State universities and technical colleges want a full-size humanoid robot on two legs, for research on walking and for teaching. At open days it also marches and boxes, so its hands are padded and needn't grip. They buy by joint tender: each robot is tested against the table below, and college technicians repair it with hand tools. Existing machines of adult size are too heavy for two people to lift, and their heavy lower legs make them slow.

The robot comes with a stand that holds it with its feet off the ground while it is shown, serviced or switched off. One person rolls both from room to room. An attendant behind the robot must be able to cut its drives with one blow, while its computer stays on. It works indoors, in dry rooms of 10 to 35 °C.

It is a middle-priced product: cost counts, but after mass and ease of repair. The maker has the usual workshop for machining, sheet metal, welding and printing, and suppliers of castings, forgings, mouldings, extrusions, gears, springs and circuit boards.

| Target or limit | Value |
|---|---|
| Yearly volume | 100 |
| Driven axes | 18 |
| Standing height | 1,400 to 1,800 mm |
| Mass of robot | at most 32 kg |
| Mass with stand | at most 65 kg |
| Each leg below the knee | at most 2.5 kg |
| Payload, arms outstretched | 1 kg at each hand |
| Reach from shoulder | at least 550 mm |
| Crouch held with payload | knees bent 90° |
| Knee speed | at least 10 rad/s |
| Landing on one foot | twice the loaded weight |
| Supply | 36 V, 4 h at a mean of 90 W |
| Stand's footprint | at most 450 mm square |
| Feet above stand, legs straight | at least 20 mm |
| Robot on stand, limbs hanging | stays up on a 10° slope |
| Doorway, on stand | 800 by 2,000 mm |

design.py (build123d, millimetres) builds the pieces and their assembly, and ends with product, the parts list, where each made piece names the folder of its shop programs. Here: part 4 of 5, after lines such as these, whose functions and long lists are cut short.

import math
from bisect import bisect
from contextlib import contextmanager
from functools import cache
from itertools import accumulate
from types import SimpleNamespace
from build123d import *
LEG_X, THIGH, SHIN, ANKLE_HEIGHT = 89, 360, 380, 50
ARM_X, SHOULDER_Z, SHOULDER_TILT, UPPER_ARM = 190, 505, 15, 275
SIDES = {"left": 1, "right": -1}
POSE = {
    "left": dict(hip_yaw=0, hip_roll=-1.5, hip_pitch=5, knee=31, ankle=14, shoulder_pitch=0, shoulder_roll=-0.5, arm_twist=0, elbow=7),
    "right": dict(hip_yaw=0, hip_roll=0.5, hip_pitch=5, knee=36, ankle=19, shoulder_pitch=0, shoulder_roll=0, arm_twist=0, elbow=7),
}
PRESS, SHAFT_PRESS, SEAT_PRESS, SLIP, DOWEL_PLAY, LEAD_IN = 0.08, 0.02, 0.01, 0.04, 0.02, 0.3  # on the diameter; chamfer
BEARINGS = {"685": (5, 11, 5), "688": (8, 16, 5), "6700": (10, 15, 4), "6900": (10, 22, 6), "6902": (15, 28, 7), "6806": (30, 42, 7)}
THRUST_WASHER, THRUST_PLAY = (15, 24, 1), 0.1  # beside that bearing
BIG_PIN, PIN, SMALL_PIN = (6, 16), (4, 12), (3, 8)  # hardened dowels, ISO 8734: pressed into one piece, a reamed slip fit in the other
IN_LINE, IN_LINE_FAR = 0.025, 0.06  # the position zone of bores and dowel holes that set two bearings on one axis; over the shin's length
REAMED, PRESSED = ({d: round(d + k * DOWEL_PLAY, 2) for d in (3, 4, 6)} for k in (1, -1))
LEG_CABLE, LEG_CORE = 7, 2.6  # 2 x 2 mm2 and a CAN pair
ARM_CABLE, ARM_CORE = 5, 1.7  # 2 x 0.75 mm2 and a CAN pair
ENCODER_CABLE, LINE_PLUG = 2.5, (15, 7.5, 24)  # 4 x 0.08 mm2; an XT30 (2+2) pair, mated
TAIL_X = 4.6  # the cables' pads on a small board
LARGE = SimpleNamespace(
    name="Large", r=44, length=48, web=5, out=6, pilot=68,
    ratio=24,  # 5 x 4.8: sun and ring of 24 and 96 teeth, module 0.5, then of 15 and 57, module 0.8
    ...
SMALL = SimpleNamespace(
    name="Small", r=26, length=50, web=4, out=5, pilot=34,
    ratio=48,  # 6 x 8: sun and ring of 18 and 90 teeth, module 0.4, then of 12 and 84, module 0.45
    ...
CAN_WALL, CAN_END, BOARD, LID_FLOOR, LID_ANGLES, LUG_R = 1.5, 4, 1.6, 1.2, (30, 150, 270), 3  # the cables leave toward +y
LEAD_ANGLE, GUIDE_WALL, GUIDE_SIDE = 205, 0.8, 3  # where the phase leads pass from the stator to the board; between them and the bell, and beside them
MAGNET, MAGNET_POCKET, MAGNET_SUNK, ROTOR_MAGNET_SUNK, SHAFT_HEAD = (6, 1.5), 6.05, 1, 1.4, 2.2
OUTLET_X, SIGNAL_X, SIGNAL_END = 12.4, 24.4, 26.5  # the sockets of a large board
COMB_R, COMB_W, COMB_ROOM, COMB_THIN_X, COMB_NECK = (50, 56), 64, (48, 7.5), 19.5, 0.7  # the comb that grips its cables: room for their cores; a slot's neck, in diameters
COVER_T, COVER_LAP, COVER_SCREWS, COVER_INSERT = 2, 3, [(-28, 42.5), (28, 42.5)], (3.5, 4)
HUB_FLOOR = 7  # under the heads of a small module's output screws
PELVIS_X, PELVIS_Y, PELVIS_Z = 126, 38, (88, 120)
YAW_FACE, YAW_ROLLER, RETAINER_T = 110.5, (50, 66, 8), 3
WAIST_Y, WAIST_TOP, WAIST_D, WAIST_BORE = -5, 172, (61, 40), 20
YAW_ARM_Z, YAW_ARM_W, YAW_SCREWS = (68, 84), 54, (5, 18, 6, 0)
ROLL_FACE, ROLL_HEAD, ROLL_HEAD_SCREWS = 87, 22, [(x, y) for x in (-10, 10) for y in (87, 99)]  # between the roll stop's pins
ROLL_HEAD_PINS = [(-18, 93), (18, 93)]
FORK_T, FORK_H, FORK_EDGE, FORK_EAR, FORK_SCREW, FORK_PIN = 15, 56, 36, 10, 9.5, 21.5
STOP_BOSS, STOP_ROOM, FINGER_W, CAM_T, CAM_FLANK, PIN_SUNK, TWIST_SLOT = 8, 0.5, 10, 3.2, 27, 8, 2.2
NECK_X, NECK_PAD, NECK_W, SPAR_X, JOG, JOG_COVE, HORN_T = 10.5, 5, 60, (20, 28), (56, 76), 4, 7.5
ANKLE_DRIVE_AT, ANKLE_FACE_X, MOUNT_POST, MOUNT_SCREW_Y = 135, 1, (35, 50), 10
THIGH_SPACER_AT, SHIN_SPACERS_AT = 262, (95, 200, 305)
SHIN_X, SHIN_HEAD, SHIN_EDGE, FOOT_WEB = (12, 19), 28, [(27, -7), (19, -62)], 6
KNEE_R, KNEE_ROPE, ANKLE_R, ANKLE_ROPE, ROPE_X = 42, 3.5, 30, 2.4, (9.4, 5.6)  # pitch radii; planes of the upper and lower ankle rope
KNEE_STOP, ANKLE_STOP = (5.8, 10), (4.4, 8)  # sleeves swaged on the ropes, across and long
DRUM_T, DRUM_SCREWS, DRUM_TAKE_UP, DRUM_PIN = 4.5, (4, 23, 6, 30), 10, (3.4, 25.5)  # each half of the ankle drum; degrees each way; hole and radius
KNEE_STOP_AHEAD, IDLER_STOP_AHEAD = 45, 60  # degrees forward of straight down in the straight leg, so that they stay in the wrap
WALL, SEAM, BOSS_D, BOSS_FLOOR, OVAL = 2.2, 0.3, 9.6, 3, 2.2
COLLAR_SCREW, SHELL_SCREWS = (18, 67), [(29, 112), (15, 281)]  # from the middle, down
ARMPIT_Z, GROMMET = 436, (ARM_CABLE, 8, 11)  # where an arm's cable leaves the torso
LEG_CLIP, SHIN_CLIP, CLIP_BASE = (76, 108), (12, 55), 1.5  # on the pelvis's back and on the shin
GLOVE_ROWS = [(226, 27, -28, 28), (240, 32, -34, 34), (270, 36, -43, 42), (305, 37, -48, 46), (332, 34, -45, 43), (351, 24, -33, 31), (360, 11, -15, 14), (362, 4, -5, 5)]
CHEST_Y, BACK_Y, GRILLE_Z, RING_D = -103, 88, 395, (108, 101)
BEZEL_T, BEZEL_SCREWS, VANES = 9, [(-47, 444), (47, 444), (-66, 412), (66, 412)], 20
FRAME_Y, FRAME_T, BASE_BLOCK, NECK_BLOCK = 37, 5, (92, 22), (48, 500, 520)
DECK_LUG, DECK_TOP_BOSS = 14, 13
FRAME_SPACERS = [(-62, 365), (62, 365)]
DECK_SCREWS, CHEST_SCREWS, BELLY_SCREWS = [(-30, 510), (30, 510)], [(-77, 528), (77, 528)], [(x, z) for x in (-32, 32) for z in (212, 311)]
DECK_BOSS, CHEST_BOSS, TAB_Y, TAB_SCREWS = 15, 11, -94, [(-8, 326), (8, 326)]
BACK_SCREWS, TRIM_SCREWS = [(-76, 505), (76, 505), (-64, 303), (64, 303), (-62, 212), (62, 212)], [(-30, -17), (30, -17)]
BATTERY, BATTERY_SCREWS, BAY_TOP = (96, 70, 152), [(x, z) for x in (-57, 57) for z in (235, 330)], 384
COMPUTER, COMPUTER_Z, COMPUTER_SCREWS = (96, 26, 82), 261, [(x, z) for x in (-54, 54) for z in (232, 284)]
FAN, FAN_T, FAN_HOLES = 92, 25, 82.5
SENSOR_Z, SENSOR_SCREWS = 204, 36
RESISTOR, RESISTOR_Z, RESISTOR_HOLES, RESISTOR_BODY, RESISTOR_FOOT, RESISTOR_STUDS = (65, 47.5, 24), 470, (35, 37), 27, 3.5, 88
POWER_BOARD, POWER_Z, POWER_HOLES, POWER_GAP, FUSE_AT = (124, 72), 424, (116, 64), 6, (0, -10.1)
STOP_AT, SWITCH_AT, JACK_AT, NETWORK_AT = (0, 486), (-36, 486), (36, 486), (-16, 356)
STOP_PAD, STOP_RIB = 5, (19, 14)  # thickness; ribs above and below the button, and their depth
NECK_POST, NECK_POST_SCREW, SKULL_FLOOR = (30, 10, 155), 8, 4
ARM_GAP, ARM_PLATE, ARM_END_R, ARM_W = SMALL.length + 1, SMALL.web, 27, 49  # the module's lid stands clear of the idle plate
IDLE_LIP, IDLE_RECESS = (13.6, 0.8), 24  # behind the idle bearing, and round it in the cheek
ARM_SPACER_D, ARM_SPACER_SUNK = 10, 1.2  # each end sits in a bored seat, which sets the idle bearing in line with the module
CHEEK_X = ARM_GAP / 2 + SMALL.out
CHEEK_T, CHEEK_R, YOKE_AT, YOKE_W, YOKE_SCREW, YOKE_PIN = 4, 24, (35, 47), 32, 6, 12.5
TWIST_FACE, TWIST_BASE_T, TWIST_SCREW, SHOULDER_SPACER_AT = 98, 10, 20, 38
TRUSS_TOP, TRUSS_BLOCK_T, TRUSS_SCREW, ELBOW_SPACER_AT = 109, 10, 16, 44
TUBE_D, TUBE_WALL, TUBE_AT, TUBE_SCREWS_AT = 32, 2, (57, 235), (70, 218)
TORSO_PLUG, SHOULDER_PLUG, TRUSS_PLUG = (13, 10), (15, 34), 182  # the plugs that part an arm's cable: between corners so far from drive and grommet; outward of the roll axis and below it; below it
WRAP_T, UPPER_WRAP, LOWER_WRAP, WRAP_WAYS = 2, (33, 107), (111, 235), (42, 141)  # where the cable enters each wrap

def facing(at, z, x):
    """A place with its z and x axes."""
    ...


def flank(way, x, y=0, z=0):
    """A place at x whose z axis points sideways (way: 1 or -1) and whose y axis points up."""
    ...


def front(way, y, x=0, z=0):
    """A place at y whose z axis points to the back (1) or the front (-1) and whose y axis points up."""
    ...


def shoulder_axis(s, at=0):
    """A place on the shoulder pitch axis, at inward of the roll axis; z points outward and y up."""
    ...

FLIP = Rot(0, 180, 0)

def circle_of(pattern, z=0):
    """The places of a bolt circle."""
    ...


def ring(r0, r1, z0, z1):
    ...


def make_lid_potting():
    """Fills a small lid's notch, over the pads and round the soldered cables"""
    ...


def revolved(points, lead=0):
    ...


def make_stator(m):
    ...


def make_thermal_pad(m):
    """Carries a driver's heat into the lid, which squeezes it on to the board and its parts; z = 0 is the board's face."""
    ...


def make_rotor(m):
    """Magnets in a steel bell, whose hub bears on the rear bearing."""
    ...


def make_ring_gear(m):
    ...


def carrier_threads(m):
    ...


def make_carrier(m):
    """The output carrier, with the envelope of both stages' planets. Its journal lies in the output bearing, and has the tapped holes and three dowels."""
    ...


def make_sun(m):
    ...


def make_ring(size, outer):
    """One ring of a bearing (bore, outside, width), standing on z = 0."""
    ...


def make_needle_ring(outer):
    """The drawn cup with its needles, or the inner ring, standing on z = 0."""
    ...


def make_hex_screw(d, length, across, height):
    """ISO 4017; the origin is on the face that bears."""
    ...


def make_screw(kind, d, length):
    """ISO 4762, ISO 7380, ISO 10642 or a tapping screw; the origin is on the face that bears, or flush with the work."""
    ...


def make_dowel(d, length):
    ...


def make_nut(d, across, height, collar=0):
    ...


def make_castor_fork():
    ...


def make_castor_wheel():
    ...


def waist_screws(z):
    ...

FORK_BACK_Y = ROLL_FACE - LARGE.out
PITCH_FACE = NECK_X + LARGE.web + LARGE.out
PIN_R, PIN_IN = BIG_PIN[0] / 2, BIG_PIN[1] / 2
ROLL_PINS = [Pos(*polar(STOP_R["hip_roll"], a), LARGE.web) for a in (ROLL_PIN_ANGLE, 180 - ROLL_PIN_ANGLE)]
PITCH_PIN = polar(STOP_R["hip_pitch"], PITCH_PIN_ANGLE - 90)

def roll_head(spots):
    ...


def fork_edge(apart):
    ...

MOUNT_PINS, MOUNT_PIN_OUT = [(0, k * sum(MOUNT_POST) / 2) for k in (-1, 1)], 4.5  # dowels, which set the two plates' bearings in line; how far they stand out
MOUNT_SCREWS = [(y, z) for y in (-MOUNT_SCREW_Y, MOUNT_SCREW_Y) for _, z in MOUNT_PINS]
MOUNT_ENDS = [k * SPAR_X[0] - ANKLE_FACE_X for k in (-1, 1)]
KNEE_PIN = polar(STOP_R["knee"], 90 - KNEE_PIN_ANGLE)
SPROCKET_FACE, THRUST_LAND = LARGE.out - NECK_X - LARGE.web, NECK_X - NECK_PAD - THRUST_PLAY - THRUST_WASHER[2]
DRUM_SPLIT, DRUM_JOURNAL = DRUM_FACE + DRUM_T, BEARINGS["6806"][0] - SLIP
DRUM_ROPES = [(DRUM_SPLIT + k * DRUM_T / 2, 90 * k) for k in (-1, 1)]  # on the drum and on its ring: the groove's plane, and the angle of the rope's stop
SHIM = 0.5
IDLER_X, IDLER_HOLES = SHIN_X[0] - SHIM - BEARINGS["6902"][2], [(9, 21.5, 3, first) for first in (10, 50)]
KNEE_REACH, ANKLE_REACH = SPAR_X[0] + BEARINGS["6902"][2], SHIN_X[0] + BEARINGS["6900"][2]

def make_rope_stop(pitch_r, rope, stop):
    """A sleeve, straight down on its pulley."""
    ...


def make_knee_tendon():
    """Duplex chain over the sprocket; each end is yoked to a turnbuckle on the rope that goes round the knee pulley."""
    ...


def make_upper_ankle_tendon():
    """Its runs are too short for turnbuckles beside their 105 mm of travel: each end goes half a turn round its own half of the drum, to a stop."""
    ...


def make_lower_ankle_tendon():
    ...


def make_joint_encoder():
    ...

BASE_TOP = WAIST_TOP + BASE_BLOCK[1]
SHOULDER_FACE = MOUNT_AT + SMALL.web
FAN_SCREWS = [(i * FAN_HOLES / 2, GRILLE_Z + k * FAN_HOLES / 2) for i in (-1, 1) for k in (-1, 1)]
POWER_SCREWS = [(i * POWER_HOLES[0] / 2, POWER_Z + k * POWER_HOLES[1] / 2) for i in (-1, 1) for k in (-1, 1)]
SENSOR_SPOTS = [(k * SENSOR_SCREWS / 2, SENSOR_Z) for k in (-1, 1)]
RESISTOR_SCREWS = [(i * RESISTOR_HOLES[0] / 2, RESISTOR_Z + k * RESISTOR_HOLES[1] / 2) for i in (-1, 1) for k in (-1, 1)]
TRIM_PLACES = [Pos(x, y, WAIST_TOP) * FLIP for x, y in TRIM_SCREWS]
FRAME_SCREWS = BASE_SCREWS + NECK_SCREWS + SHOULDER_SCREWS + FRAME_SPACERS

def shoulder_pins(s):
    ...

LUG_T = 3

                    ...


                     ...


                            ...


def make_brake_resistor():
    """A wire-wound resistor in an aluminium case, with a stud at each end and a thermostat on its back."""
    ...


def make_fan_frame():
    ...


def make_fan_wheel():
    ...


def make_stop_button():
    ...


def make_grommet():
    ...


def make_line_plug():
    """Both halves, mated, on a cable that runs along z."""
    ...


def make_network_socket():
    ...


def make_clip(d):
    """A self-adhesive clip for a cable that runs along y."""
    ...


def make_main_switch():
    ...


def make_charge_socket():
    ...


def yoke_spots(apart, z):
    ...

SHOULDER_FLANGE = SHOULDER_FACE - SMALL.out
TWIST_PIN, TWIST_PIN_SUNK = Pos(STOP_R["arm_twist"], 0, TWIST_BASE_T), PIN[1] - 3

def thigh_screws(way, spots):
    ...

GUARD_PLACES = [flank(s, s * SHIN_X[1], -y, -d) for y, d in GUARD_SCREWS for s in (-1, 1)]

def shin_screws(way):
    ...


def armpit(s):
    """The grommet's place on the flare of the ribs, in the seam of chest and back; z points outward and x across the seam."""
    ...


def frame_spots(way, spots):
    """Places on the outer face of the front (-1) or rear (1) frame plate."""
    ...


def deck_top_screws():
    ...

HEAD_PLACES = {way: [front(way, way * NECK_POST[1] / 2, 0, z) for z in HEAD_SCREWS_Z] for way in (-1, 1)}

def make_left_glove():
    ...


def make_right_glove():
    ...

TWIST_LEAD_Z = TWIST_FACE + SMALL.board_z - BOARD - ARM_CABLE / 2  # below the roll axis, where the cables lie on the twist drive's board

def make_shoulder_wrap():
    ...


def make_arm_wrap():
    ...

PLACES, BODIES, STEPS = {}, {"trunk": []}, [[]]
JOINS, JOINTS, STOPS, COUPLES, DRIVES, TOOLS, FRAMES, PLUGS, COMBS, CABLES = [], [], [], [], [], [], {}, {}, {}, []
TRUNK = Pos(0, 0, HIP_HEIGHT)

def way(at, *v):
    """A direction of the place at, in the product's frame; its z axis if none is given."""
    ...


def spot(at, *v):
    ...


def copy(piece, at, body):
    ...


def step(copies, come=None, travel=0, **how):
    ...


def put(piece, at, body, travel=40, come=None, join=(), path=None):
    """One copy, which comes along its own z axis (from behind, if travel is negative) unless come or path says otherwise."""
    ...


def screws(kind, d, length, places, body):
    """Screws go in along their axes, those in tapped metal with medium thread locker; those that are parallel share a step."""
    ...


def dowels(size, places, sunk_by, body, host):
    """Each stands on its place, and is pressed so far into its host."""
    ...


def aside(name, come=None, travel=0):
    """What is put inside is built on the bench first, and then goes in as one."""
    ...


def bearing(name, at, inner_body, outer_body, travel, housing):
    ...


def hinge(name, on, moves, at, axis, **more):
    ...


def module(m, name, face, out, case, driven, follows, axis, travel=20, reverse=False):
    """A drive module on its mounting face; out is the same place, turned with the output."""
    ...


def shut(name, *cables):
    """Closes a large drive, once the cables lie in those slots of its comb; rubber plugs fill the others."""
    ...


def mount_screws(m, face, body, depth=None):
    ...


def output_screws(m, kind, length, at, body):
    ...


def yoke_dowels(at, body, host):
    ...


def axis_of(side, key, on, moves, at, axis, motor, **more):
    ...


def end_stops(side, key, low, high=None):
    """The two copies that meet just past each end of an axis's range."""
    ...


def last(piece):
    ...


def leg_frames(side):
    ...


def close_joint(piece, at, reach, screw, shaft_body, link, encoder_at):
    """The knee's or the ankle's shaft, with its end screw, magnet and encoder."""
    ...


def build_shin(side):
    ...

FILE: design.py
def build_leg(side):
    s, (hip, fork, thigh, shin, foot) = SIDES[side], leg_frames(side)
    yawed, rolled, upper, lower = (f"{side} {link}" for link in ("hip", "fork", "thigh", "shin"))
    sprocket_body, drum_body, idler_body = f"{side} knee sprocket", f"{side} ankle drum", f"{side} ankle idler"
    roll_axis, forward, backward = way(hip, 0, -s, 0), way(fork, -1, 0, 0), way(fork, 1, 0, 0)
    outward, inward, (spar_z, face_z) = way(fork, s, 0, 0), way(fork, -s, 0, 0), (x - NECK_X for x in SPAR_X)

    end_stops(side, "hip_yaw", (put("Yaw arm", hip, yawed, -20), f"Yaw retainer-{list(SIDES).index(side) + 1}"))
    screws("Countersunk", 5, 30, [hip * Pos(0, 0, YAW_ARM_Z[0]) * FLIP * at for at in circle_of(YAW_SCREWS)], yawed)
    face, out = hip * front(-1, ROLL_FACE), fork * front(-1, ROLL_FACE) * Rot(0, 0, 90 - 90 * s)
    with aside(f"{side} roll unit", way(hip, 0, 0, -1), 60):
        mount = put("Roll mount", face, yawed)
        dowels(PIN, [face * at for at in roll_head(ROLL_HEAD_PINS)], PIN[1] / 2, yawed, mount)
        outer_pin, inner_pin = dowels(BIG_PIN, [face * at for at in ROLL_PINS], PIN_IN, yawed, mount)[::s]
        motor = module(LARGE, f"{side} hip roll", face, out, yawed, rolled, f"{side} hip roll", roll_axis, 30)
        mount_screws(LARGE, face, yawed)
        with aside(f"{side} fork back", way(out), 15):
            back = put("Fork back", out * Pos(0, 0, LARGE.out), rolled)
            dowels(BIG_PIN, [out * Pos(0, 0, LARGE.out) * at for at in fork_edge(FORK_PIN)], PIN_IN, rolled, back)
        output_screws(LARGE, "Cap", 20, out * Pos(0, 0, LARGE.out + LARGE.web), rolled)
    screws("Cap", 5, 20, [hip * Pos(x, y, YAW_ARM_Z[0] + 10) for x, y in ROLL_HEAD_SCREWS], yawed)
    axis_of(side, "hip_roll", yawed, rolled, hip * Pos(0, ROLL_FACE + 2, 0), roll_axis, motor)

    cheek_at = fork * facing((s * PITCH_FACE, 0, 0), (-s, 0, 0), (0, 1, 0))
    outer, inner = thigh * flank(s, s * NECK_X), thigh * flank(-s, -s * NECK_X)
    with aside(f"{side} leg", outward, 150):
        cheek = put("Fork cheek", cheek_at, rolled)
        pin, = dowels(BIG_PIN, [cheek_at * Pos(PITCH_PIN[0], -s * PITCH_PIN[1], LARGE.web)], PIN_IN, rolled, cheek)
        end_stops(side, "hip_roll", (back, inner_pin), (cheek, outer_pin))
        motor = module(LARGE, f"{side} hip pitch", cheek_at * Rot(0, 0, 30 * s - 90), thigh * flank(-s, s * PITCH_FACE), rolled, upper, f"{side} hip pitch", forward, 45)
        mount_screws(LARGE, cheek_at, rolled)
        shut(f"{side} hip pitch", 0)
        axis_of(side, "hip_pitch", rolled, upper, fork, forward, motor)
        with aside(f"{side} outer thigh plate", inward, 30):
            plate = put("Outer thigh plate", outer, upper)
            bearing("Bearing 6902", outer * Pos(0, -THIGH, spar_z), lower, upper, -20, plate)
            put("Needle bearing", outer * Pos(0, 0, -NECK_PAD), upper, -20, join=(plate, "press"))
            bearing("Bearing 6806", outer * Pos(0, -ANKLE_DRIVE_AT, spar_z), drum_body, upper, -20, plate)
            knee_pin, = dowels(BIG_PIN, [outer * Pos(s * KNEE_PIN[0], KNEE_PIN[1] - THIGH, spar_z) * FLIP], face_z - spar_z, upper, plate)
        end_stops(side, "hip_pitch", (plate, pin))
        output_screws(LARGE, "Countersunk", 25, outer * FLIP * Pos(0, 0, NECK_PAD), upper)

        face = thigh * flank(s, s * ANKLE_FACE_X, 0, -ANKLE_DRIVE_AT)
        drum_at = face * Pos(0, 0, -ANKLE_FACE_X)
        with aside(f"{side} ankle unit", inward, 20):
            mount = put("Ankle mount", face, upper)
            dowels(PIN, [face * Pos(x, y, z) * turn for z, turn in zip(MOUNT_ENDS, (FLIP, Pos())) for x, y in MOUNT_PINS], PIN[1] - MOUNT_PIN_OUT, upper, mount)
            ankle_motor = module(SMALL, f"{side} ankle", face, face, upper, drum_body, drum_body, forward, 35)
            mount_screws(SMALL, face, upper)
            drum = put("Ankle drum", drum_at, drum_body, 20)
            output_screws(SMALL, "Cap", 20, face * Pos(0, 0, SMALL.out + HUB_FLOOR), drum_body)
            put("Drum ring", drum_at, drum_body, 20)
            clamps = [drum_at * at for at in circle_of(DRUM_SCREWS, DRUM_SPLIT + DRUM_T)]
            step([copy("Plain washer M4", at, drum_body) for at in clamps], way(drum_at), 15)
            screws("Hex", 4, 10, [at * Pos(0, 0, PLAIN_WASHER[2]) for at in clamps], drum_body)
        put("Thigh spacer", thigh * flank(s, -s * SPAR_X[0], 0, -THIGH_SPACER_AT), upper, -20)
        ties = [Pos(0, -THIGH_SPACER_AT, face_z), *(Pos(y, z - ANKLE_DRIVE_AT, face_z) for y, z in MOUNT_SCREWS)]
        screws("Countersunk", 5, 16, [outer * at for at in ties], upper)
        knee_pulley, idler, ankle_pulley = build_shin(side)
        end_stops(side, "knee", (last("Shin plate"), knee_pin))

        face, middle = thigh * flank(s, -s * (NECK_X + LARGE.web)), thigh * flank(s, 0)
        with aside(f"{side} knee unit", inward, 60):
            plate = put("Inner thigh plate", inner, upper)
            bearing("Bearing 6902", inner * Pos(0, -THIGH, spar_z), lower, upper, -20, plate)
            dowels(BIG_PIN, [inner * Pos(-s * KNEE_PIN[0], KNEE_PIN[1] - THIGH, spar_z) * FLIP], face_z - spar_z, upper, plate)
            motor = module(LARGE, f"{side} knee", face * Rot(0, 0, -60 * s), face, upper, sprocket_body, sprocket_body, backward, 25)
            mount_screws(LARGE, face, upper)
            sprocket = put("Knee sprocket", middle, sprocket_body, 20)
            output_screws(LARGE, "Cap", 20, face * Pos(0, 0, LARGE.out + LARGE.web), sprocket_body)
            put("Thrust washer", middle * Pos(0, 0, THRUST_LAND), sprocket_body, 20)
            put("Needle race", outer * Pos(0, 0, -NECK_PAD), sprocket_body, 20, join=(sprocket, "glue"))  # retaining compound
        screws("Countersunk", 5, 16, [inner * at for at in ties], upper)
        close_joint("Knee shaft", shin * flank(s, 0), KNEE_REACH, 6, lower, upper, outer * Pos(0, -THIGH, face_z))
        high, low, over = Pos(0, 0, ROPE_X[0]), Pos(0, 0, ROPE_X[1]), Rot(0, 0, 180)
        tendons = []
        for name, at, body, stops in (
            ("Knee", thigh * flank(1, 0), upper, [(shin * flank(1, 0) * Rot(0, 0, -KNEE_STOP_AHEAD), lower)]),
            ("Upper ankle", drum_at * high, upper, [*((drum_at * Pos(0, 0, z) * Rot(0, 0, a), drum_body) for z, a in DRUM_ROPES), (FRAMES[idler_body] * high * Rot(0, 0, -s * IDLER_STOP_AHEAD), idler_body)]),
            ("Lower ankle", shin * flank(s, 0) * low, lower, [(FRAMES[idler_body] * low * over, idler_body), (foot * flank(s, 0) * low, f"{side} foot")]),
        ):
            tendons.append(copy(f"{name} tendon", at, body))
            step([tendons[-1], *(copy(f"{name} rope stop", *stop) for stop in stops)], in_place="wound")
        shut(f"{side} knee", 0, s * OUTLET_X, s * COMB_THIN_X)

        for piece, k in (("Shin shell left", 1), ("Shin shell right", -1)):
            put(piece, shin, lower, 50, way(shin, k, 0, 0))
            screws("Button", 3, 8, [shin * at * Pos(0, 0, BOSS_FLOOR) for at in shin_screws(k)], lower)
        put("Knee guard", shin, lower, 100, way(shin, 0, -1, 0))
        screws("Button", 3, 8, [shin * at * Pos(0, 0, BOSS_FLOOR) for at in GUARD_PLACES], lower)
        for part, spots in (("Collar", [COLLAR_SCREW]), ("Thigh", SHELL_SCREWS)):
            for end, k in (("front", -1), ("back", 1)):
                put(f"{part} {end}", thigh, upper, 90, way(thigh, 0, k, 0))
                screws("Button", 3, 8, [thigh * at * Pos(0, 0, BOSS_FLOOR) for at in thigh_screws(k, spots)], upper)
    screws("Cap", 6, 20, [fork * flank(s, s * (FORK_EDGE + FORK_EAR), FORK_BACK_Y - FORK_T / 2, z) for z in (-FORK_SCREW, FORK_SCREW)], rolled)
    shut(f"{side} hip roll", -OUTLET_X, 0, OUTLET_X)

    axis_of(side, "knee", upper, lower, shin, backward, motor)
    axis_of(side, "ankle", lower, f"{side} foot", foot, forward, ankle_motor, **{"with": f"{side} knee"})
    hinge(sprocket_body, upper, sprocket_body, face, backward)
    hinge(idler_body, lower, idler_body, shin * Pos(s * (IDLER_X + 3.5), 0, 0), forward)
    hinge(drum_body, upper, drum_body, drum_at, forward)
    COUPLES.extend([
        {"follows": sprocket_body, "drive": f"{side} knee", "between": [sprocket, knee_pulley], "belt": tendons[0]},
        {"follows": idler_body, "drive": f"{side} ankle", "between": [idler, ankle_pulley], "belt": tendons[2]},
        {"follows": drum_body, "drive": idler_body, "between": [drum, idler], "belt": tendons[1]},
    ])


def on_frame(k, spots, lift=0):
    return [TRUNK * at * Pos(0, 0, lift) for at in frame_spots(k, spots)]


def build_torso():
    ahead, behind, up = [0, -1, 0], [0, 1, 0], [0, 0, 1]
    fore, aft = on_frame(-1, [(0, 0)])[0], on_frame(1, [(0, 0)])[0]
    put("Waist collar", TRUNK * Pos(0, WAIST_Y), "trunk", 10)
    with aside("torso frame", up, 30):
        put("Front plate", fore * Pos(0, 0, -FRAME_T), "trunk")
        sink = TRUNK * front(1, -FRAME_Y)
        put("Brake resistor", sink, "trunk", 10)  # on heat-sink paste
        screws("Button", 4, 8, [sink * Pos(x, y, RESISTOR_FOOT) for x, y in RESISTOR_SCREWS], "trunk")
        put("Inertial sensor", fore, "trunk", 10)
        screws("Button", 3, 8, on_frame(-1, SENSOR_SPOTS, LUG_T), "trunk")
        put("Base block", TRUNK, "trunk", 10, behind)
        with aside("neck", behind, 10):
            put("Neck block", TRUNK, "trunk")
            put("Neck post", TRUNK * front(-1, 0), "trunk", 10, up)
            screws("Cap", 5, 20, [TRUNK * Pos(k * NECK_POST_SCREW, 0, NECK_BLOCK[2] - 10) * FLIP for k in (-1, 1)], "trunk")
        for side, s in SIDES.items():
            face, link, name = TRUNK * shoulder_axis(s, SHOULDER_FACE), f"{side} shoulder", f"{side} shoulder pitch"
            out, axis = face * Rot(0, 0, -s * POSE[side]["shoulder_pitch"]), way(face, 0, 0, -s)
            FRAMES[link] = out * Pos(0, 0, SHOULDER_FACE)
            with aside(f"{side} shoulder unit", behind, 10):
                mount = put("Shoulder mount", face, "trunk")
                top_pin, rear_pin = dowels(PIN, [face * at for at in shoulder_pins(s)], PIN_SUNK, "trunk", mount)
                motor = module(SMALL, name, face * Rot(0, 0, 180), out, "trunk", link, name, axis, 25)
                mount_screws(SMALL, face, "trunk")
                root = FRAMES[link] * FLIP
                with aside(f"{side} shoulder base", way(face), 25):
                    base = put("Shoulder base", root, link)
                    yoke_dowels(root, link, base)
                end_stops(side, "shoulder_pitch", (base, rear_pin), (base, top_pin))
                output_screws(SMALL, "Cap", 20, root * Pos(0, 0, SHOULDER_FLANGE - HUB_FLOOR) * FLIP, link)
            axis_of(side, "shoulder_pitch", "trunk", link, face, axis, motor)
        step([copy("Frame spacer", TRUNK * front(1, -FRAME_Y, x, z), "trunk") for x, z in FRAME_SPACERS], behind, 10)
        screws("Button", 4, 12, on_frame(-1, FRAME_SCREWS), "trunk")
        put("Rear plate", aft * Pos(0, 0, -FRAME_T), "trunk", 10)
        screws("Button", 4, 12, on_frame(1, FRAME_SCREWS), "trunk")
        put("Waist trim", TRUNK, "trunk", -50)
        screws("Button", 3, 8, [TRUNK * at * Pos(0, 0, BOSS_FLOOR) for at in TRIM_PLACES], "trunk")
    step([copy("Cap screw M5x55", TRUNK * Pos(0, WAIST_Y) * at, "trunk") for at in waist_screws(WAIST_TOP + 10)], path=[[0, 0, 90], [0, 150, 0]])

    put("Computer", fore, "trunk", 40)
    screws("Button", 3, 8, on_frame(-1, COMPUTER_SCREWS, LUG_T), "trunk")
    fan = fore * Pos(0, GRILLE_Z)
    step([copy("Fan frame", fan, "trunk"), copy("Fan wheel", fan, "fan wheel")], ahead, 40)
    hinge("fan", "trunk", "fan wheel", fan * Pos(0, 0, FAN_T / 2), ahead)
    screws("Button", 4, 30, on_frame(-1, FAN_SCREWS, FAN_T), "trunk")
    put("Belly", TRUNK, "trunk", 90, ahead)
    screws("Tapping", 2.9, 13, [TRUNK * front(1, -FRAME_Y, x, z) for x, z in BELLY_SCREWS], "trunk")
    put("Battery", aft, "trunk", path=[[0, 0, 18], [0, 120, 0]])
    screws("Button", 4, 8, on_frame(1, BATTERY_SCREWS, LUG_T), "trunk")
    step([copy("Board spacer", at, "trunk") for at in on_frame(1, POWER_SCREWS)], behind, 10)
    put("Power board", aft * Pos(0, POWER_Z, POWER_GAP), "trunk", 20)
    screws("Button", 3, 12, on_frame(1, POWER_SCREWS, POWER_GAP + BOARD), "trunk")

    with aside("chest", ahead, 100):
        put("Chest", TRUNK, "trunk")
        grille = TRUNK * front(-1, CHEST_Y, 0, GRILLE_Z)
        bezel = put("Bezel", grille, "trunk", 45)
        put("Light ring", grille * Pos(0, 0, -2), "trunk", 10, join=(bezel, "glue"))
        screws("Tapping", 2.9, 9.5, [TRUNK * front(1, CHEST_Y + BEZEL_T + WALL, x, z) for x, z in BEZEL_SCREWS], "trunk")
    screws("Button", 3, 16, on_frame(-1, CHEST_SCREWS, CHEST_BOSS), "trunk")
    screws("Tapping", 2.9, 9.5, [TRUNK * front(-1, TAB_Y - BOSS_FLOOR, x, z) for x, z in TAB_SCREWS], "trunk")


def torso_plug(side):
    """The cable's ends at the shoulder pitch drive and at the grommet, and the place of the plug between them."""
    s = SIDES[side]
    drive, grommet = plug(f"{side} shoulder pitch", TAIL_X * s, True, TORSO_PLUG[0], ARM_CABLE), ("trunk", TRUNK * armpit(s), (0, 0, -TORSO_PLUG[1]))
    a, b = Vector(spot(drive[1], *drive[-1])), Vector(spot(grommet[1], *grommet[-1]))
    return drive, grommet, facing(a + (b - a) * 0.6, b - a, (b - a).cross(Vector(0, 0, 1)))


def close_torso():
    """The arms are on: their leads are plugged in and laid in the seam of chest and back."""
    ahead, behind = [0, -1, 0], [0, 1, 0]
    step([copy("Line plug", torso_plug(side)[2], "trunk") for side in SIDES], path=[[0, 14, 0], [0, 0, -40], [0, 100, 0]])
    step([copy("Grommet", TRUNK * armpit(s), "trunk") for s in SIDES.values()], behind, 15)
    with aside("back", behind, 100):
        shell = put("Back", TRUNK, "trunk")
        panel = lambda at: TRUNK * front(1, BACK_Y, *at)
        put("Main switch", panel(SWITCH_AT), "trunk", 25, join=(shell, "snap"))
        for part, nut, at, wall in (("Stop button", "Stop button nut", STOP_AT, STOP_PAD), ("Charge socket", "Socket nut", JACK_AT, WALL), ("Network socket", "Network socket nut", NETWORK_AT, WALL)):
            put(part, panel(at), "trunk", 45)
            put(nut, panel(at) * Pos(0, 0, -wall) * FLIP, "trunk", 40)
    screws("Button", 3, 8, on_frame(1, BACK_SCREWS, BOSS_FLOOR), "trunk")
    put("Deck", TRUNK, "trunk", 200)
    screws("Button", 5, 20, on_frame(-1, DECK_SCREWS, DECK_BOSS), "trunk")
    screws("Button", 4, 20, [TRUNK * at * Pos(0, 0, DECK_TOP_BOSS) for at in deck_top_screws()], "trunk")

    with aside("face", ahead, 120):
        shell = put("Face shell", TRUNK, "trunk")
        put("Visor", TRUNK, "trunk", 60, ahead, join=(shell, "glue"))
        for at in HEAD_PLACES[-1]:
            put("Insert M4", TRUNK * at * FLIP, "trunk", 10, join=(shell, "glue"))
    put("Skull shell", TRUNK, "trunk", path=[[0, 1.5, 0], [0, 0, 40], [0, 120, 0]])
    screws("Cap", 4, 20, [TRUNK * at * Pos(0, 0, SKULL_FLOOR) for at in HEAD_PLACES[1]], "trunk")

def build_arm(side):
    s, pose = SIDES[side], POSE[side]
    yoke, upper, truss, fore = (f"{side} {link}" for link in ("shoulder", "upper arm", "arm truss", "forearm"))
    root = FRAMES[yoke] * FLIP
    arm = FRAMES[yoke] * shoulder_axis(s).inverse() * Pos(s * ARM_X, 0, SHOULDER_Z) * Rot(0, -s * pose["shoulder_roll"], 0)
    twisted = arm * Rot(0, 0, s * pose["arm_twist"])
    forearm = twisted * Pos(0, 0, -UPPER_ARM) * Rot(-pose["elbow"], 0, 0)
    FRAMES.update({upper: arm, truss: twisted, fore: forearm})
    hand = forearm * FLIP

    def drive_side(piece, face, turn, cheek_at, name, case, driven, axis, reverse=False):
        put(piece, face, case)
        motor = module(SMALL, name, face * Rot(0, 0, turn), cheek_at * Pos(0, 0, -SMALL.out), case, driven, name, axis, 20, reverse)
        mount_screws(SMALL, face, case)
        put("Drive cheek", cheek_at, driven, 15)
        output_screws(SMALL, "Button", 16, cheek_at * Pos(0, 0, CHEEK_T), driven)
        return motor

    def idle_side(piece, at, case, driven):
        with aside(f"{case} idle plate", way(at), 20):
            plate = put(piece if side == "left" else "Mirrored " + piece.lower(), at, case)
            bearing("Bearing 6700", at * Pos(0, 0, IDLE_LIP[1]), driven, case, 10, plate)
        return plate

    def cheek_screws(at, body):
        screws("Button", 4, 12, [at * place for place in yoke_spots(YOKE_SCREW, CHEEK_T)], body)

    drive_cheek, idle_cheek = root * flank(-s, -s * CHEEK_X), root * flank(s, s * CHEEK_X)
    back, ahead = arm * front(1, ARM_GAP / 2), arm * front(-1, -ARM_GAP / 2)
    roll_axis, twist_axis, elbow_axis = way(arm, 0, -s, 0), way(arm, 0, 0, s), way(twisted, -1, 0, 0)
    with aside(upper, way(back), 80):
        motor = drive_side("Shoulder drive plate", back, 180, drive_cheek, f"{side} shoulder roll", upper, yoke, roll_axis, True)
        axis_of(side, "shoulder_roll", yoke, upper, arm, roll_axis, motor)
        face, out = arm * facing((0, 0, -TWIST_FACE), (0, 0, -1), (0, 1, 0)), twisted * facing((0, 0, -TWIST_FACE), (0, 0, -1), (1, 0, 0))
        with aside(f"{side} twist unit", way(ahead), 60):
            pin, = dowels(PIN, [face * TWIST_PIN], TWIST_PIN_SUNK, upper, put("Twist base", face, upper))
            motor = module(SMALL, f"{side} arm twist", face * Rot(0, 0, 90 - 90 * s), out, upper, truss, f"{side} arm twist", twist_axis, 20)
            mount_screws(SMALL, face, upper, TWIST_BASE_T)
            end_stops(side, "arm_twist", (put("Truss block", out * Pos(0, 0, SMALL.out), truss, 15), pin))
            output_screws(SMALL, "Cap", 20, out * Pos(0, 0, SMALL.out + HUB_FLOOR), truss)
        axis_of(side, "arm_twist", upper, truss, face, twist_axis, motor)
        put("Arm spacer", back * Pos(0, -SHOULDER_SPACER_AT, ARM_SPACER_SUNK) * FLIP, upper, 50)
        for at in (back, ahead):
            if at is ahead:
                slotted = idle_side("Shoulder idle plate", ahead, upper, yoke)
            screws("Countersunk", 3, 10, [at * Pos(k * TWIST_SCREW, -TWIST_FACE - TWIST_BASE_T / 2, ARM_PLATE) for k in (-1, 1)], upper)
            screws("Countersunk", 4, 12, [at * Pos(0, -SHOULDER_SPACER_AT, ARM_PLATE)], upper)
    cheek_screws(drive_cheek, yoke)
    end_stops(side, "shoulder_roll", (slotted, put("Idle cheek", idle_cheek, yoke, 15)))
    cheek_screws(idle_cheek, yoke)
    put("Line plug", arm * front(1, 0, s * SHOULDER_PLUG[0], -SHOULDER_PLUG[1]), upper, 30, way(arm, s, 0, 0))  # joins the tails of roll and twist drive

    drive_cheek, idle_cheek = hand * flank(-s, -s * CHEEK_X), hand * flank(s, s * CHEEK_X)
    outside, inside = (twisted * flank(k, k * ARM_GAP / 2, 0, -UPPER_ARM) for k in (s, -s))
    top = [Pos(k * TRUSS_SCREW, UPPER_ARM - TRUSS_TOP - TRUSS_BLOCK_T / 2, ARM_PLATE) for k in (-1, 1)]
    with aside(fore, way(forearm, 0, 0, -1), 30):
        motor = drive_side("Truss drive plate", outside, 0, drive_cheek, f"{side} elbow", truss, fore, elbow_axis)
        axis_of(side, "elbow", truss, fore, forearm, elbow_axis, motor)
        put("Arm spacer", outside * Pos(0, ELBOW_SPACER_AT, ARM_SPACER_SUNK) * FLIP, truss, 50)
        slotted = idle_side("Truss idle plate", inside, truss, fore)
        screws("Countersunk", 4, 12, [at * Pos(0, ELBOW_SPACER_AT, ARM_PLATE) for at in (outside, inside)], truss)
        with aside(f"{side} forearm socket", way(idle_cheek), 70):
            socket = put("Forearm socket", hand, fore)
            yoke_dowels(hand, fore, socket)
        cheek_screws(drive_cheek, fore)
        end_stops(side, "elbow", (put("Idle cheek", idle_cheek, fore, 15), slotted))
        cheek_screws(idle_cheek, fore)
        put("Forearm tube", hand, fore, 30, join=(socket, "glue"))
        screws("Button", 4, 8, [hand * front(1, TUBE_D / 2, 0, TUBE_SCREWS_AT[0])], fore)
        core = put("Hand core", hand, fore, 35)
        screws("Tapping", 2.9, 9.5, [hand * front(1, TUBE_D / 2, 0, TUBE_SCREWS_AT[1])], fore)
        put(f"{side.title()} glove", forearm, fore, -160, join=(core, "press"))  # pulled over the knob by hand and strapped; its padding grips the core
    screws("Countersunk", 4, 12, [at * place for at in (outside, inside) for place in top], truss)
    put("Line plug", twisted * Pos(0, 0, -TRUSS_PLUG), truss, 40, way(twisted, 0, 1, 0))
    for piece, at, body, plate in (("Shoulder wrap", arm, upper, "Shoulder drive plate"), ("Arm wrap", twisted, truss, "Truss drive plate")):
        name = copy(piece, at * Rot(0, 0, 90 - 90 * s), body)
        step([name], in_place="wound")
        JOINS.append([name, last(plate), "glue"])
    TOOLS.append({"on": f"{side.title()} glove-1", "at": spot(hand, 0, 0, GLOVE_ROWS[-3][0]), "payload_kg": 1})


# ======== Cables

def cable(d, *stretches, finish="black rubber"):
    """Each stretch is a body, a place on it and corners in that place. The cable rounds each corner as widely as its two legs allow."""
    bodies, corners = zip(*((body, Vector(spot(at, *p))) for body, at, *run in stretches for p in run))
    legs = [b - a for a, b in zip(corners, corners[1:])]
    turns = [0, *(a.get_angle(b) for a, b in zip(legs, legs[1:])), 0]
    reach = [math.tan(math.radians(turn / 2)) for turn in turns]
    radii = [leg.length / (a + b + 1e-9) for leg, a, b in zip(legs, reach, reach[1:])]
    through = [(bodies[0], corners[0], legs[0])]
    for k, (into, out) in enumerate(zip(legs, legs[1:]), 1):
        points, far = [(corners[k], into)], reach[k] * min(radii[k - 1:k + 1])
        if turns[k] > 1:
            arc, count = Edge.make_tangent_arc(corners[k] - into.normalized() * far, into, corners[k] + out.normalized() * far), math.ceil(turns[k] / 31)
            points = [(arc @ (i / count), arc % (i / count)) for i in range(count + 1)]
        through += [(bodies[k], at, heading) for at, heading in points if min((at - through[-1][1]).length, (at - corners[-1]).length) > 0.3 * d]
    through.append((bodies[-1], corners[-1], legs[-1]))
    CABLES.append({"d": d, "finish": finish, "through": [[body, [round(c, 3) for c in at], [round(c, 3) for c in heading.normalized()]] for body, at, heading in through]})


def plug(name, x, leaving, lead, d=LEG_CABLE):
    """The end of a cable at a drive, and its first corner, so far out. On a small drive it lies on the board, in the potting. On a large one
    its jacket ends behind the comb, and its cores go on to the pads or the socket; the CAN pair is left out"""
    m, body, face = PLUGS[name]
    top = m.board_z - BOARD
    if m is SMALL:
        run = [(x, y, top - d / 2) for y in (m.cable_end, m.r, m.r + lead)]
    else:
        inner, outer = (math.sqrt(r**2 - x**2) for r in COMB_R)
        run = [(x, y, d / 2 - m.length) for y in (inner - 1, outer, outer + lead)]
        if d == ENCODER_CABLE:
            run[:0] = [(math.copysign(SIGNAL_X, x), y, top - 2) for y in (SIGNAL_END, SIGNAL_END + 4)] + [(x, inner - 5, d / 2 - m.length)]
        for k, colour in ((-1, "red"), (1, "black")) * (d == LEG_CABLE):
            end = (x + k * 2.5, m.cable_end, top - LEG_CORE) if x else (k * m.poles[1][0], m.poles[1][1], top - LEG_CORE / 2)
            cable(LEG_CORE, (body, face, (x + k * LEG_CORE / 2, *run[0][1:]), end), finish=colour + " rubber")
    return body, face, *(run if leaving else run[::-1])


def link(side, name, *points):
    """Points on a limb's link, with x outward."""
    s, body = SIDES[side], f"{side} {name}" if name else "trunk"
    return body, FRAMES[body] if name else TRUNK, *((s * x, y, z) for x, y, z in points)


def trunk(*points):
    return "trunk", TRUNK, *points


PORT_Y = FRAME_Y + FRAME_T + POWER_GAP + BOARD + 3
PORT_LOW, PORT_TOP = (POWER_Z + k * POWER_BOARD[1] / 2 for k in (-1, 1))
PORTS = dict(battery=0, leg=19, yaw=45, arm=PORT_TOP - 20, fan=-48, switch=SWITCH_AT[0], stop=-20, status=-7, computer=12, charge=JACK_AT[0], thermostat=48)  # along the power board's edges
BRAKE_PORT, XT60_POLES = (-32, 421), 7.2  # on its underside
LEG_WAY, YAW_WAY, UNDER_BATTERY = (3.6, -9, 122.6), (2.6, -2.8, 128.8), 190  # x and y down the waist, and z out of the pelvis


def down_the_waist(x, y, z):
    """From beside the battery, along the base block's groove, down the collar and out of the pelvis's slot."""
    return (66, y, 215), (66, y, UNDER_BATTERY), (x, y, UNDER_BATTERY), (x, y, UNDER_BATTERY - 6 * x), (x, y, z), (x, y + 6 * x, z)


def lay_leg(side):
    """From a clip or comb to the next, a cable hangs in a free loop that is long enough for the whole range of the joints between. No bend is under three diameters."""
    s, name = SIDES[side], lambda axis: f"{side} {axis}"
    (clip_x, clip_z), clip_y = LEG_CLIP, PELVIS_Y + CLIP_BASE + LEG_CABLE / 2 + 0.3
    cable(LEG_CABLE, link(side, "", (PORTS["leg"], PORT_Y, PORT_LOW), (PORTS["leg"], PORT_Y, 365), (40, 0, 360), (60, -9, 335), *down_the_waist(*LEG_WAY), (LEG_WAY[0], 68, LEG_WAY[2]),
                          (38, 66, 117), (56, clip_y, clip_z), (clip_x - 6, clip_y, clip_z), (clip_x + 6, clip_y, clip_z), (clip_x + 33, clip_y, clip_z), (125, 93, 124)),
          link(side, "hip", (10, 120, 133)), plug(name("hip roll"), 0, False, 43))
    cable(ARM_CABLE, link(side, "", (PORTS["yaw"], PORT_Y, PORT_LOW), (PORTS["yaw"], PORT_Y, 370), (49, 12, 361), (60, -3, 340), *down_the_waist(*YAW_WAY), (YAW_WAY[0], 52, YAW_WAY[2]), (29, 43, 158)),
          plug(name("hip yaw"), -TAIL_X * s, False, 20, ARM_CABLE))
    cable(LEG_CABLE, plug(name("hip roll"), OUTLET_X * s, True, 25), link(side, "hip", (28, 172, 76), (34, 166, -10)),
          link(side, "fork", (64, 124, -56)), plug(name("hip pitch"), 0, False, 24))
    cable(LEG_CABLE, plug(name("hip roll"), -OUTLET_X * s, True, 27), link(side, "hip", (-62, 134, 79), (-59, 144, -12)),
          link(side, "fork", (-58, 110, -54), (-60, 87, -15)), link(side, "thigh", (-60, 103, 40)), plug(name("knee"), 0, False, 22))
    cable(LEG_CABLE, plug(name("knee"), OUTLET_X * s, True, 32),
          link(side, "thigh", (-52, 88, -23), (-37, 30, -43), (-36, 27, -74)), plug(name("ankle"), 0, False, 14))
    cable(ENCODER_CABLE, plug(name("knee"), COMB_THIN_X * s, True, 12.5, ENCODER_CABLE),
          link(side, "thigh", (-51, 66, -9), (-31, 35, -40), (-31, 29, -77), (-22, 44, -100), (0, 48, -112), (29, 42, -126), (37, 20, -148), (31.5, 0, -190), (31.5, 0, 12 - THIGH)))
    (clip_y, clip_z), clip_x = SHIN_CLIP, SHIN_X[1] + CLIP_BASE + ENCODER_CABLE / 2 + 0.3
    cable(ENCODER_CABLE, link(side, "thigh", (31, 12, -THIGH), (31, 26, -THIGH)), link(side, "shin", (34, 26, -22), (clip_x, clip_y, 14 - clip_z), (clip_x, clip_y, 4 - clip_z), (clip_x, clip_y, -4 - clip_z),
          (clip_x, clip_y, -12 - clip_z), (21.5, 8, -84), (20.6, 8, -300), (21, 0, 38 - SHIN), (22.5, 0, 12 - SHIN)))


def lay_arm(side):
    s, name, half = SIDES[side], lambda axis: f"{side} {axis}", LINE_PLUG[2] / 2
    cable(ARM_CABLE, link(side, "", (POWER_BOARD[0] / 2, PORT_Y, PORTS["arm"]), (82, PORT_Y, PORTS["arm"]), (92, 46, 408), (100, 8, 410)), plug(name("shoulder pitch"), -TAIL_X * s, False, 20, ARM_CABLE))
    drive, grommet, between = torso_plug(side)
    cable(ARM_CABLE, drive, ("trunk", between, (0, 0, -1)))
    # From the grommet to the wrap, the loop lets the shoulder pitch and roll.
    cable(ARM_CABLE, ("trunk", between, (0, 0, 1)), (*grommet, (0, 0, -3), (0, 0, 1.5), (0, 0, 15)), link(side, "", (153, 28, 397), (160, 70, 399)),
          link(side, "upper arm", (-30, 64, -49), (-39, 15, -42), (-27, 0, -WRAP_WAYS[0]), (-10, -22, -44)), plug(name("shoulder roll"), -TAIL_X * s, False, 3, ARM_CABLE))
    (x, down), pad = SHOULDER_PLUG, (SMALL.cable_end, s * TAIL_X, -TWIST_LEAD_Z - ARM_CABLE / 2)
    for k, colour in ((-1, "red"), (1, "black")):
        dx = k * 0.55 * ARM_CORE
        cable(ARM_CORE, plug(name("shoulder roll"), (TAIL_X + dx) * s, True, 5, ARM_CORE), link(side, "upper arm", (x + dx, -half - 6, dx - down), (x + dx, -half, -down), (x + dx, -1, -down)), finish=colour + " rubber")
        cable(ARM_CORE, link(side, "upper arm", (x + dx, 1, -down), (x + dx, half, -down), (x + dx, half + 7, -down), (x + dx + 1, half + 7, -46), (pad[0] + dx, pad[1] + 3, -46), (pad[0] + dx, *pad[1:])), finish=colour + " rubber")
    # The loop that lets the arm twist: it stands out from the right arm and lies further back on the left one.
    loop = [(68, 14, -46), (70, 46, -104)] if side == "right" else [(58, 34, -52), (56, 54, -104)]
    x, z = ARM_GAP / 2 + ARM_PLATE + WRAP_T / 2, -WRAP_WAYS[1]
    cable(ARM_CABLE, plug(name("arm twist"), -TAIL_X, True, 16, ARM_CABLE), link(side, "upper arm", *loop),
          link(side, "arm truss", (x + 16, 0, z + 12), (x, 0, z), (0, 0, z - 0.75 * x + 4), (0, 0, half - TRUSS_PLUG), (0, 0, 1 - TRUSS_PLUG)))
    cable(ARM_CABLE, link(side, "arm truss", (0, 0, -1 - TRUSS_PLUG), (0, 0, -half - TRUSS_PLUG), (0, 0, -204), (-22, 12, -224)), plug(name("elbow"), TAIL_X * s, False, 6, ARM_CABLE))


def lay_phases(m, body, face):
    """Three wires side by side: from the winding, down their guide, and across the board to their pads."""
    gap, top, over = m.bell[0] + m.guide[2] + GUIDE_WALL + m.phase_d / 2 + 0.05, m.stack[0] + 1.2 + m.phase_d / 2, m.board_z - BOARD - 2.1
    for k, (x, y) in enumerate(m.phases):
        side, wall = 1.05 * m.phase_d * (1 - k), m.board_z + CAN_END
        cable(m.phase_d, (body, face * Rot(0, 0, LEAD_ANGLE + math.degrees(side / gap)), (m.stator[1] - 0.7, 0, top), (gap, 0, top), (gap, 0, top - 3), (gap, 0, wall + 1), (gap, 0, wall),
                          (m.lead[1] - 0.2, 0, m.board_z + 0.5), (m.lead[1] - 0.2, 0, over)),
              (body, face, *((at, y - 1.05 * m.phase_d * (2 - k), over) for at in (-m.phases[2][0] - 7, -x - 3)), (-x, y, over), (-x, y, m.board_z - BOARD)), finish="copper")


def lay_cables():
    for drive in PLUGS.values():
        lay_phases(*drive)
    for side in SIDES:
        lay_leg(side)
        lay_arm(side)
    top, lid_z, under = BASE_TOP + BATTERY[2], COMPUTER_Z + COMPUTER[2] / 2, FRAME_Y + FRAME_T + POWER_GAP - 16
    for k, colour in ((1, "red"), (-1, "black")):
        x, (brake_x, brake_z), stud = PORTS["battery"] + k * XT60_POLES / 2, BRAKE_PORT, (k * RESISTOR_STUDS / 2, RESISTOR[2] / 2 - FRAME_Y, RESISTOR_Z)
        cable(5, trunk((x, 34, top), (x, 34, top + 10), (x, PORT_Y, PORT_LOW - 10), (x, PORT_Y, PORT_LOW)), finish=colour + " rubber")
        z = brake_z + k * XT60_POLES / 2
        cable(3, trunk((brake_x, under, z), (brake_x, 14, z), (stud[0], stud[1], z + 8), stud), finish=colour + " rubber")
        x = PORTS["fan"] + k
        cable(1.3, trunk((x, PORT_Y, PORT_TOP), (x, PORT_Y, 472), (x, 30, 472), (x + 4, -2, 405), (x + 14, -26, GRILLE_Z), (x + 14, -FRAME_Y - FRAME_T, GRILLE_Z)), finish=colour + " rubber")
    x = PORTS["thermostat"]
    cable(2.5, trunk((x, PORT_Y, PORT_TOP), (x, PORT_Y, 472), (x, 21, 472), (4, 9, RESISTOR_Z - 1), (0, RESISTOR[2] + 7 - FRAME_Y, RESISTOR_Z)))
    cable(7, trunk((PORTS["computer"], PORT_Y, PORT_TOP), (PORTS["computer"], PORT_Y, 483), (24, 6, 478), (17, -11, 400), (16, -31, 339), (15, -55, 326), (15, -55, lid_z)))
    cable(3, trunk((13, -49, SENSOR_Z - 9), (45, -49, SENSOR_Z - 9), (43, -55, 210), (43, -55, lid_z - COMPUTER[2])))
    # The back's leads have service loops in the frame, so that it can be plugged in and laid aside while it is open.
    for d, port, start, x in ((3, "stop", [(STOP_AT[0] - 10, 58, STOP_AT[1]), (-26, 58, STOP_AT[1])], -26), (2.5, "switch", [(SWITCH_AT[0], y, SWITCH_AT[1]) for y in (BACK_Y - 17, 55)], -40),
                              (4, "charge", [(JACK_AT[0], y, JACK_AT[1]) for y in (BACK_Y - 13, 55)], 38)):
        cable(d, trunk(*start, (x, 30, 494), (x, -9, 494), (x, -9, 466), (x, 26, 468), (PORTS[port], PORT_Y, 476), (PORTS[port], PORT_Y, PORT_TOP)))
    x, z = NETWORK_AT
    cable(4, trunk((x, BACK_Y - 22, z), (x, 16, z), (x - 27, 6, z - 5), (x - 28, 32, z + 11), (x - 4, 29, z + 26), (x, -31, z + 4), (x, -31, 336), (x, -55, 326), (x, -55, lid_z)))


# ======== Parts lists

WHITE, DARK = "#ece9e2 paint", "#202124 paint"
AL6061, AL7075 = "aluminium 6061-T6", "aluminium 7075-T6"
MADE = {
    ("mild steel S235", "#1d1c1b paint"): ["Stand plate", "Stand post", "Stand neck"],
    ("stainless steel 303", "steel"): ["Large rotor shaft", "Small rotor shaft", "Knee shaft", "Ankle shaft"],
    (AL6061, "black anodised"): [
        "Large can", "Large lid", "Socket cover", "Pelvis", "Left wing", "Right wing", "Yaw retainer", "Thigh spacer", "Shin spacer", "Arm spacer", "Frame spacer", "Base block", "Front plate", "Rear plate",
        "Shoulder mount", "Neck block", "Neck post", "Drive cheek", "Idle cheek", "Shoulder base", "Forearm socket", "Forearm tube", "Shoulder drive plate", "Shoulder idle plate",
        "Mirrored shoulder idle plate", "Twist base", "Truss block", "Truss drive plate", "Truss idle plate", "Mirrored truss idle plate", "Ankle mount"],
    (AL6061, "aluminium"): ["Small body", "Small shield", "Small can", "Small lid", "Waist collar"],
    (AL7075, "black anodised"): ["Large body", "Yaw hub", "Yaw arm", "Roll mount", "Fork back", "Fork cheek", "Outer thigh plate", "Inner thigh plate", "Shin plate", "Foot", "Ankle hub", "Ankle pulley", "Knee sprocket"],
    (AL7075, "aluminium"): ["Large flange", "Small flange", "Yaw driver", "Ankle drum", "Drum ring", "Knee pulley", "Knee idler"],
    ("resin", WHITE): ["Chest", "Back", "Thigh front", "Thigh back", "Shin shell left", "Shin shell right"],
    ("resin", DARK): ["Deck", "Face shell", "Skull shell"],
    ("PA12", WHITE): ["Belly"],
    ("PA12", DARK): ["Waist trim", "Bezel", "Hip cap", "Collar front", "Collar back", "Knee guard"],
    ("PA12", "black plastic"): ["Cable comb", "Large lead guide", "Small lead guide"],
    ("PA12", "white plastic"): ["Hand core"],
    ("resin", "#05060c plastic"): ["Visor"],
    ("resin", "#b4dc28 plastic"): ["Light ring"],
    ("rubber", "black rubber"): ["Sole"],
    ("FR4", "green plastic"): ["Large driver board", "Small driver board"],
    ("FR4", "black plastic"): ["Power board"],
}
WASHERS, PLAIN_WASHER = {4: (4.3, 12, 1), 6: (6.4, 18, 1.6)}, (4.3, 9, 0.8)  # ISO 7093; ISO 7089
SPECIAL_BEARINGS = {"6700": ("ball bearing", 1), "6806": ("ball bearing", 12), "6900": ("full-complement ball bearing", 5), "6902": ("full-complement ball bearing", 9)}  # grams a ring
STANDARDS = {"Cap": "ISO4762", "Button": "ISO7380", "Countersunk": "ISO10642", "Hex": "ISO4017", "Tapping": "TAPPING"}


def unit(name, grams, material="steel", finish="steel", **more):
    return {"bought": name, "grams": grams, "material": material, "finish": finish, **more}


def thread(male, d, pitch, z0, z1):
    return [{"male": male, "d": d, "pitch": pitch, "from": [0, 0, z0], "to": [0, 0, z1]}]


def bought_pieces():
    """Each bought piece: its line in the parts list, and its shape."""
    table = {}
    for m, gears, motor, grams in (
        (LARGE, "two-stage planetary reducer set 24:1, 52 mm, 90 N m peak", "frameless outer-rotor motor 7217, 36 V, 1.5 N m rated, 3.6 N m and 40 A peak", (60, 150, 4, 195, 125, 5.8)),
        (SMALL, "two-stage planetary reducer set 48:1, 43 mm, 36 N m peak", "frameless outer-rotor motor 3709, 36 V, 0.25 N m rated, 0.7 N m and 14 A peak", (36, 76, 1, 54, 30, 3.4)),
    ):
        table[f"{m.name} ring gear"] = unit(gears, grams[0]), make_ring_gear(m)
        table[f"{m.name} planet carrier"] = unit(gears, grams[1], threads=carrier_threads(m)), make_carrier(m)
        table[f"{m.name} sun gear"] = unit(gears, grams[2]), make_sun(m)
        table[f"{m.name} stator"] = unit(motor, grams[3], "copper", "copper"), make_stator(m)
        table[f"{m.name} rotor"] = unit(motor, grams[4]), make_rotor(m)
        sold_as = "soft insulating thermal pad {} x {} x 4, 6 W/mK, adhesive on one side".format(*m.thermal_pad)
        table[f"{m.name} thermal pad"] = unit(sold_as, grams[5], "silicone", "grey rubber"), make_thermal_pad(m)
    for end, outer in (("inner", False), ("outer", True)):
        for name, size, grams in (("Large", LARGE.roller, 40), ("Small", SMALL.roller, 9), ("Yaw", YAW_ROLLER, 40)):
            table[f"{name} roller {end} ring"] = unit("sealed crossed roller bearing {} x {} x {}".format(*size), grams), make_ring(size, outer)
        for name, size in BEARINGS.items():
            kind, grams = SPECIAL_BEARINGS.get(name, (None, 0))
            line = unit("{} {}-2RS, {} x {} x {}".format(kind, name, *size), grams) if kind else {"bought": "BEARING " + name}
            table[f"Bearing {name} {end} ring"] = line, make_ring(size, outer)
    for name in PLACES:
        kind, screw, size = (name.split() + ["", ""])[:3]
        if screw == "screw":
            d, length = (float(v) for v in size.lstrip("MST").split("x"))
            finish = "zinc steel" if kind == "Tapping" or size in ("M6x30", "M4x6") else "blackened steel"
            table[name] = {"bought": f"{STANDARDS[kind]} {size.lstrip('ST')}", "finish": finish}, make_hex_screw(d, length, 7, 2.8) if kind == "Hex" else make_screw(kind, d, length)
    for size in (BIG_PIN, PIN, SMALL_PIN):
        pin = make_dowel(*size)
        table["Dowel {}x{}".format(*size)] = unit("hardened dowel pin ISO 8734 {} m6 x {}".format(*size), round(pin.volume * 0.0079, 1)), pin
    for d, (bore, outside, thick) in WASHERS.items():
        table[f"Washer M{d}"] = unit(f"large washer ISO 7093 M{d}", d - 3.2), revolved(ring(bore / 2, outside / 2, 0, thick))
    ankle_stop = make_rope_stop(ANKLE_R, ANKLE_ROPE, ANKLE_STOP)
    for name, sold_as, grams, shape, stop in (
        ("Knee", "roller chain 05B-2 and 3.5 mm 7x19 steel rope with swaged stop and two M6 turnbuckles, 7.8 kN", 205, make_knee_tendon(), make_rope_stop(KNEE_R, KNEE_ROPE, KNEE_STOP)),
        ("Upper ankle", "2.4 mm 7x19 steel rope with three swaged stops, 4.4 kN", 18, make_upper_ankle_tendon(), ankle_stop),
        ("Lower ankle", "2.4 mm 7x19 steel rope with swaged stops and two M5 turnbuckles, 4.4 kN, 949 long", 75, make_lower_ankle_tendon(), ankle_stop),
    ):
        table[f"{name} tendon"] = unit("tendon: " + sold_as, grams), shape
        table[f"{name} rope stop"] = unit("tendon: " + sold_as, round(stop.volume * 0.0079, 1)), stop
    glove = dict(material="foam", finish="#e9e4d6 plastic")
    table.update({
        "Nut M6": ({"bought": "ISO7040 M6"}, make_nut(6, 10, 5.2, 1.8)),
        "Insert M4": ({"bought": "INSERT M4x8"}, revolved(ring(2, 2.5, -8, 0))),
        "Encoder magnet": (unit("diametrally magnetised disc magnet {} x {}".format(*MAGNET), 0.3), revolved(ring(0, MAGNET[0] / 2, 0, MAGNET[1]))),
        "Rotor magnet": (unit("diametrally magnetised ferrite disc {} x {}, 25 mT at the turn counter".format(*MAGNET), 0.2), revolved(ring(0, MAGNET[0] / 2, 0, MAGNET[1]))),
        "Insert M2.5": ({"bought": "INSERT M2.5x4"}, revolved(ring(1.25, COVER_INSERT[0] / 2, -COVER_INSERT[1], 0))),
        "Plain washer M4": ({"bought": "ISO7089 M4"}, revolved(ring(PLAIN_WASHER[0] / 2, PLAIN_WASHER[1] / 2, 0, PLAIN_WASHER[2]))),
        "Needle bearing": (unit("drawn cup needle bearing HK 1512, 15 x 21 x 12, greased, 9.4 kN static", 11), make_needle_ring(True)),
        "Needle race": (unit("hardened inner ring IR 12 x 15 x 12", 6), make_needle_ring(False)),
        "Thrust washer": (unit("polymer thrust washer {} x {} x {}".format(*THRUST_WASHER), 0.4, "acetal (POM)", "black plastic"), revolved(ring(THRUST_WASHER[0] / 2 + SLIP, THRUST_WASHER[1] / 2, 0, THRUST_WASHER[2]))),
        "Large blanking plug": (unit("rubber blanking plug 7 mm", 0.4, "rubber", "black rubber"), revolved(ring(0, LEG_CABLE / 2 + 0.02, -8, 0), LEAD_IN)),
        "Small blanking plug": (unit("rubber blanking plug 2.5 mm", 0.1, "rubber", "black rubber"), revolved(ring(0, ENCODER_CABLE / 2 + 0.02, -11, -3), LEAD_IN)),
        "Lid potting": (unit("neutral-cure silicone potting paste", 1.2, "silicone", "black rubber"), make_lid_potting()),
        "Brake resistor": (unit("brake resistor 0.82 ohm in an aluminium case, 100 W on a heat sink, 2.5 kJ in one second, with thermostat 80 C", 125, "aluminium", "#b8963c paint"), make_brake_resistor()),
        "Shim": (unit("shim ring DIN 988 15 x 19 x 0.5", 0.4), revolved(ring(7.55, 9.5, 0, SHIM))),
        "Board spacer": (unit("nylon spacer 3.2 x 6 x 6", 0.2, "PA6", "white plastic"), revolved(ring(1.6, 3, 0, POWER_GAP))),
        "Castor fork": (unit("braked plate castor 30 mm, 35 kg", 85, finish="zinc steel"), make_castor_fork()),
        "Castor wheel": (unit("braked plate castor 30 mm, 35 kg", 22, "PA6", "black plastic"), make_castor_wheel()),
        "Joint encoder": (unit("absolute magnetic encoder, 14 bit, CAN with switchable terminator, 36 V 0.3 W", 5, "PA6", "black plastic"), make_joint_encoder()),
        "Battery": (unit("lithium-ion battery pack 36 V 10 Ah, 60 A peak, with protection board and thermistor", 2200, "ABS", "#23407a plastic"), make_battery()),
        "Computer": (unit("embedded computer with four terminated CAN channels, two inputs, Ethernet and WLAN, 12 V 15 W", 260, "aluminium", "aluminium"), make_computer()),
        "Inertial sensor": (unit("inertial sensor, USB, 5 V 0.3 W", 15, "aluminium", "red paint"), make_inertial_sensor()),
        "Fan frame": (unit("fan 92 x 25, 12 V 2 W", 60, "PBT-GF30", "black plastic"), make_fan_frame()),
        "Fan wheel": (unit("fan 92 x 25, 12 V 2 W", 30, "PBT-GF30", "black plastic"), make_fan_wheel()),
        "Stop button": (unit("emergency stop button 22 mm, latching, two break contacts, 2 A", 35, "PA6", "red plastic", threads=thread(True, 22, 1, 0, -12)), make_stop_button()),
        "Stop button nut": (unit("panel nut M22 x 1", 4, "PA6", "black plastic", threads=thread(False, 22, 1, 0, 4)), make_nut(22, 27, 4)),
        "Network socket": (unit("M12 Ethernet panel socket with lead", 14, "brass C360", threads=thread(True, 16, 1.5, 0, -10)), make_network_socket()),
        "Network socket nut": (unit("panel nut M16 x 1.5", 3, "brass C360", threads=thread(False, 16, 1.5, 0, 3)), make_nut(16, 19, 3)),
        "Line plug": (unit("plug pair XT30 (2+2), 15 A", 3, "PA6", "black plastic"), make_line_plug()),
        "Grommet": (unit("slit rubber grommet {} x {} x {}".format(*GROMMET), 0.4, "rubber", "black rubber"), make_grommet()),
        "Leg cable clip": (unit("self-adhesive cable clip, 7 mm", 0.5, "PA6", "black plastic"), make_clip(LEG_CABLE)),
        "Shin cable clip": (unit("self-adhesive cable clip, 2.5 mm", 0.2, "PA6", "black plastic"), make_clip(ENCODER_CABLE)),
        "Main switch": ({"bought": "SWITCH rocker"}, make_main_switch()),
        "Charge socket": ({"bought": "JACK 5.5x2.1"}, make_charge_socket()),
        "Socket nut": ({"bought": "ISO4035 M8x1"}, make_nut(8, 13, 4)),
        "Left glove": (unit("boxing glove with wrist strap, 4 oz, left", 115, **glove), make_left_glove()),
        "Right glove": (unit("boxing glove with wrist strap, 4 oz, right", 115, **glove), make_right_glove()),
        "Shoulder wrap": (unit("self-adhesive neoprene wrap, 75 wide", 10, "fabric", "#161616 plastic"), make_shoulder_wrap()),
        "Arm wrap": (unit("self-adhesive neoprene wrap, 125 wide", 16, "fabric", "#161616 plastic"), make_arm_wrap()),
    })
    return table


def thigh_bands(*bores):
    """A thigh plate's drawing: its bores (size, distance down, z) are placed from its seat on the ankle mount and from the two dowel holes, which are reamed in the same set-up."""
    spar = SPAR_X[0] - NECK_X
    pins = [[y + REAMED[PIN[0]] / 2, down - ANKLE_DRIVE_AT, spar + MOUNT_PIN_OUT / 2] for y, down in reversed(MOUNT_PINS)]
    return {"general": "ISO 2768-mK", "datums": [[MOUNT_SCREW_Y / 2, MOUNT_POST[0] + 2 - ANKLE_DRIVE_AT, spar], *pins],
            "features": [{"at": at, "position": IN_LINE} for at in [[d / 2, -down, z] for d, down, z in bores] + pins]}
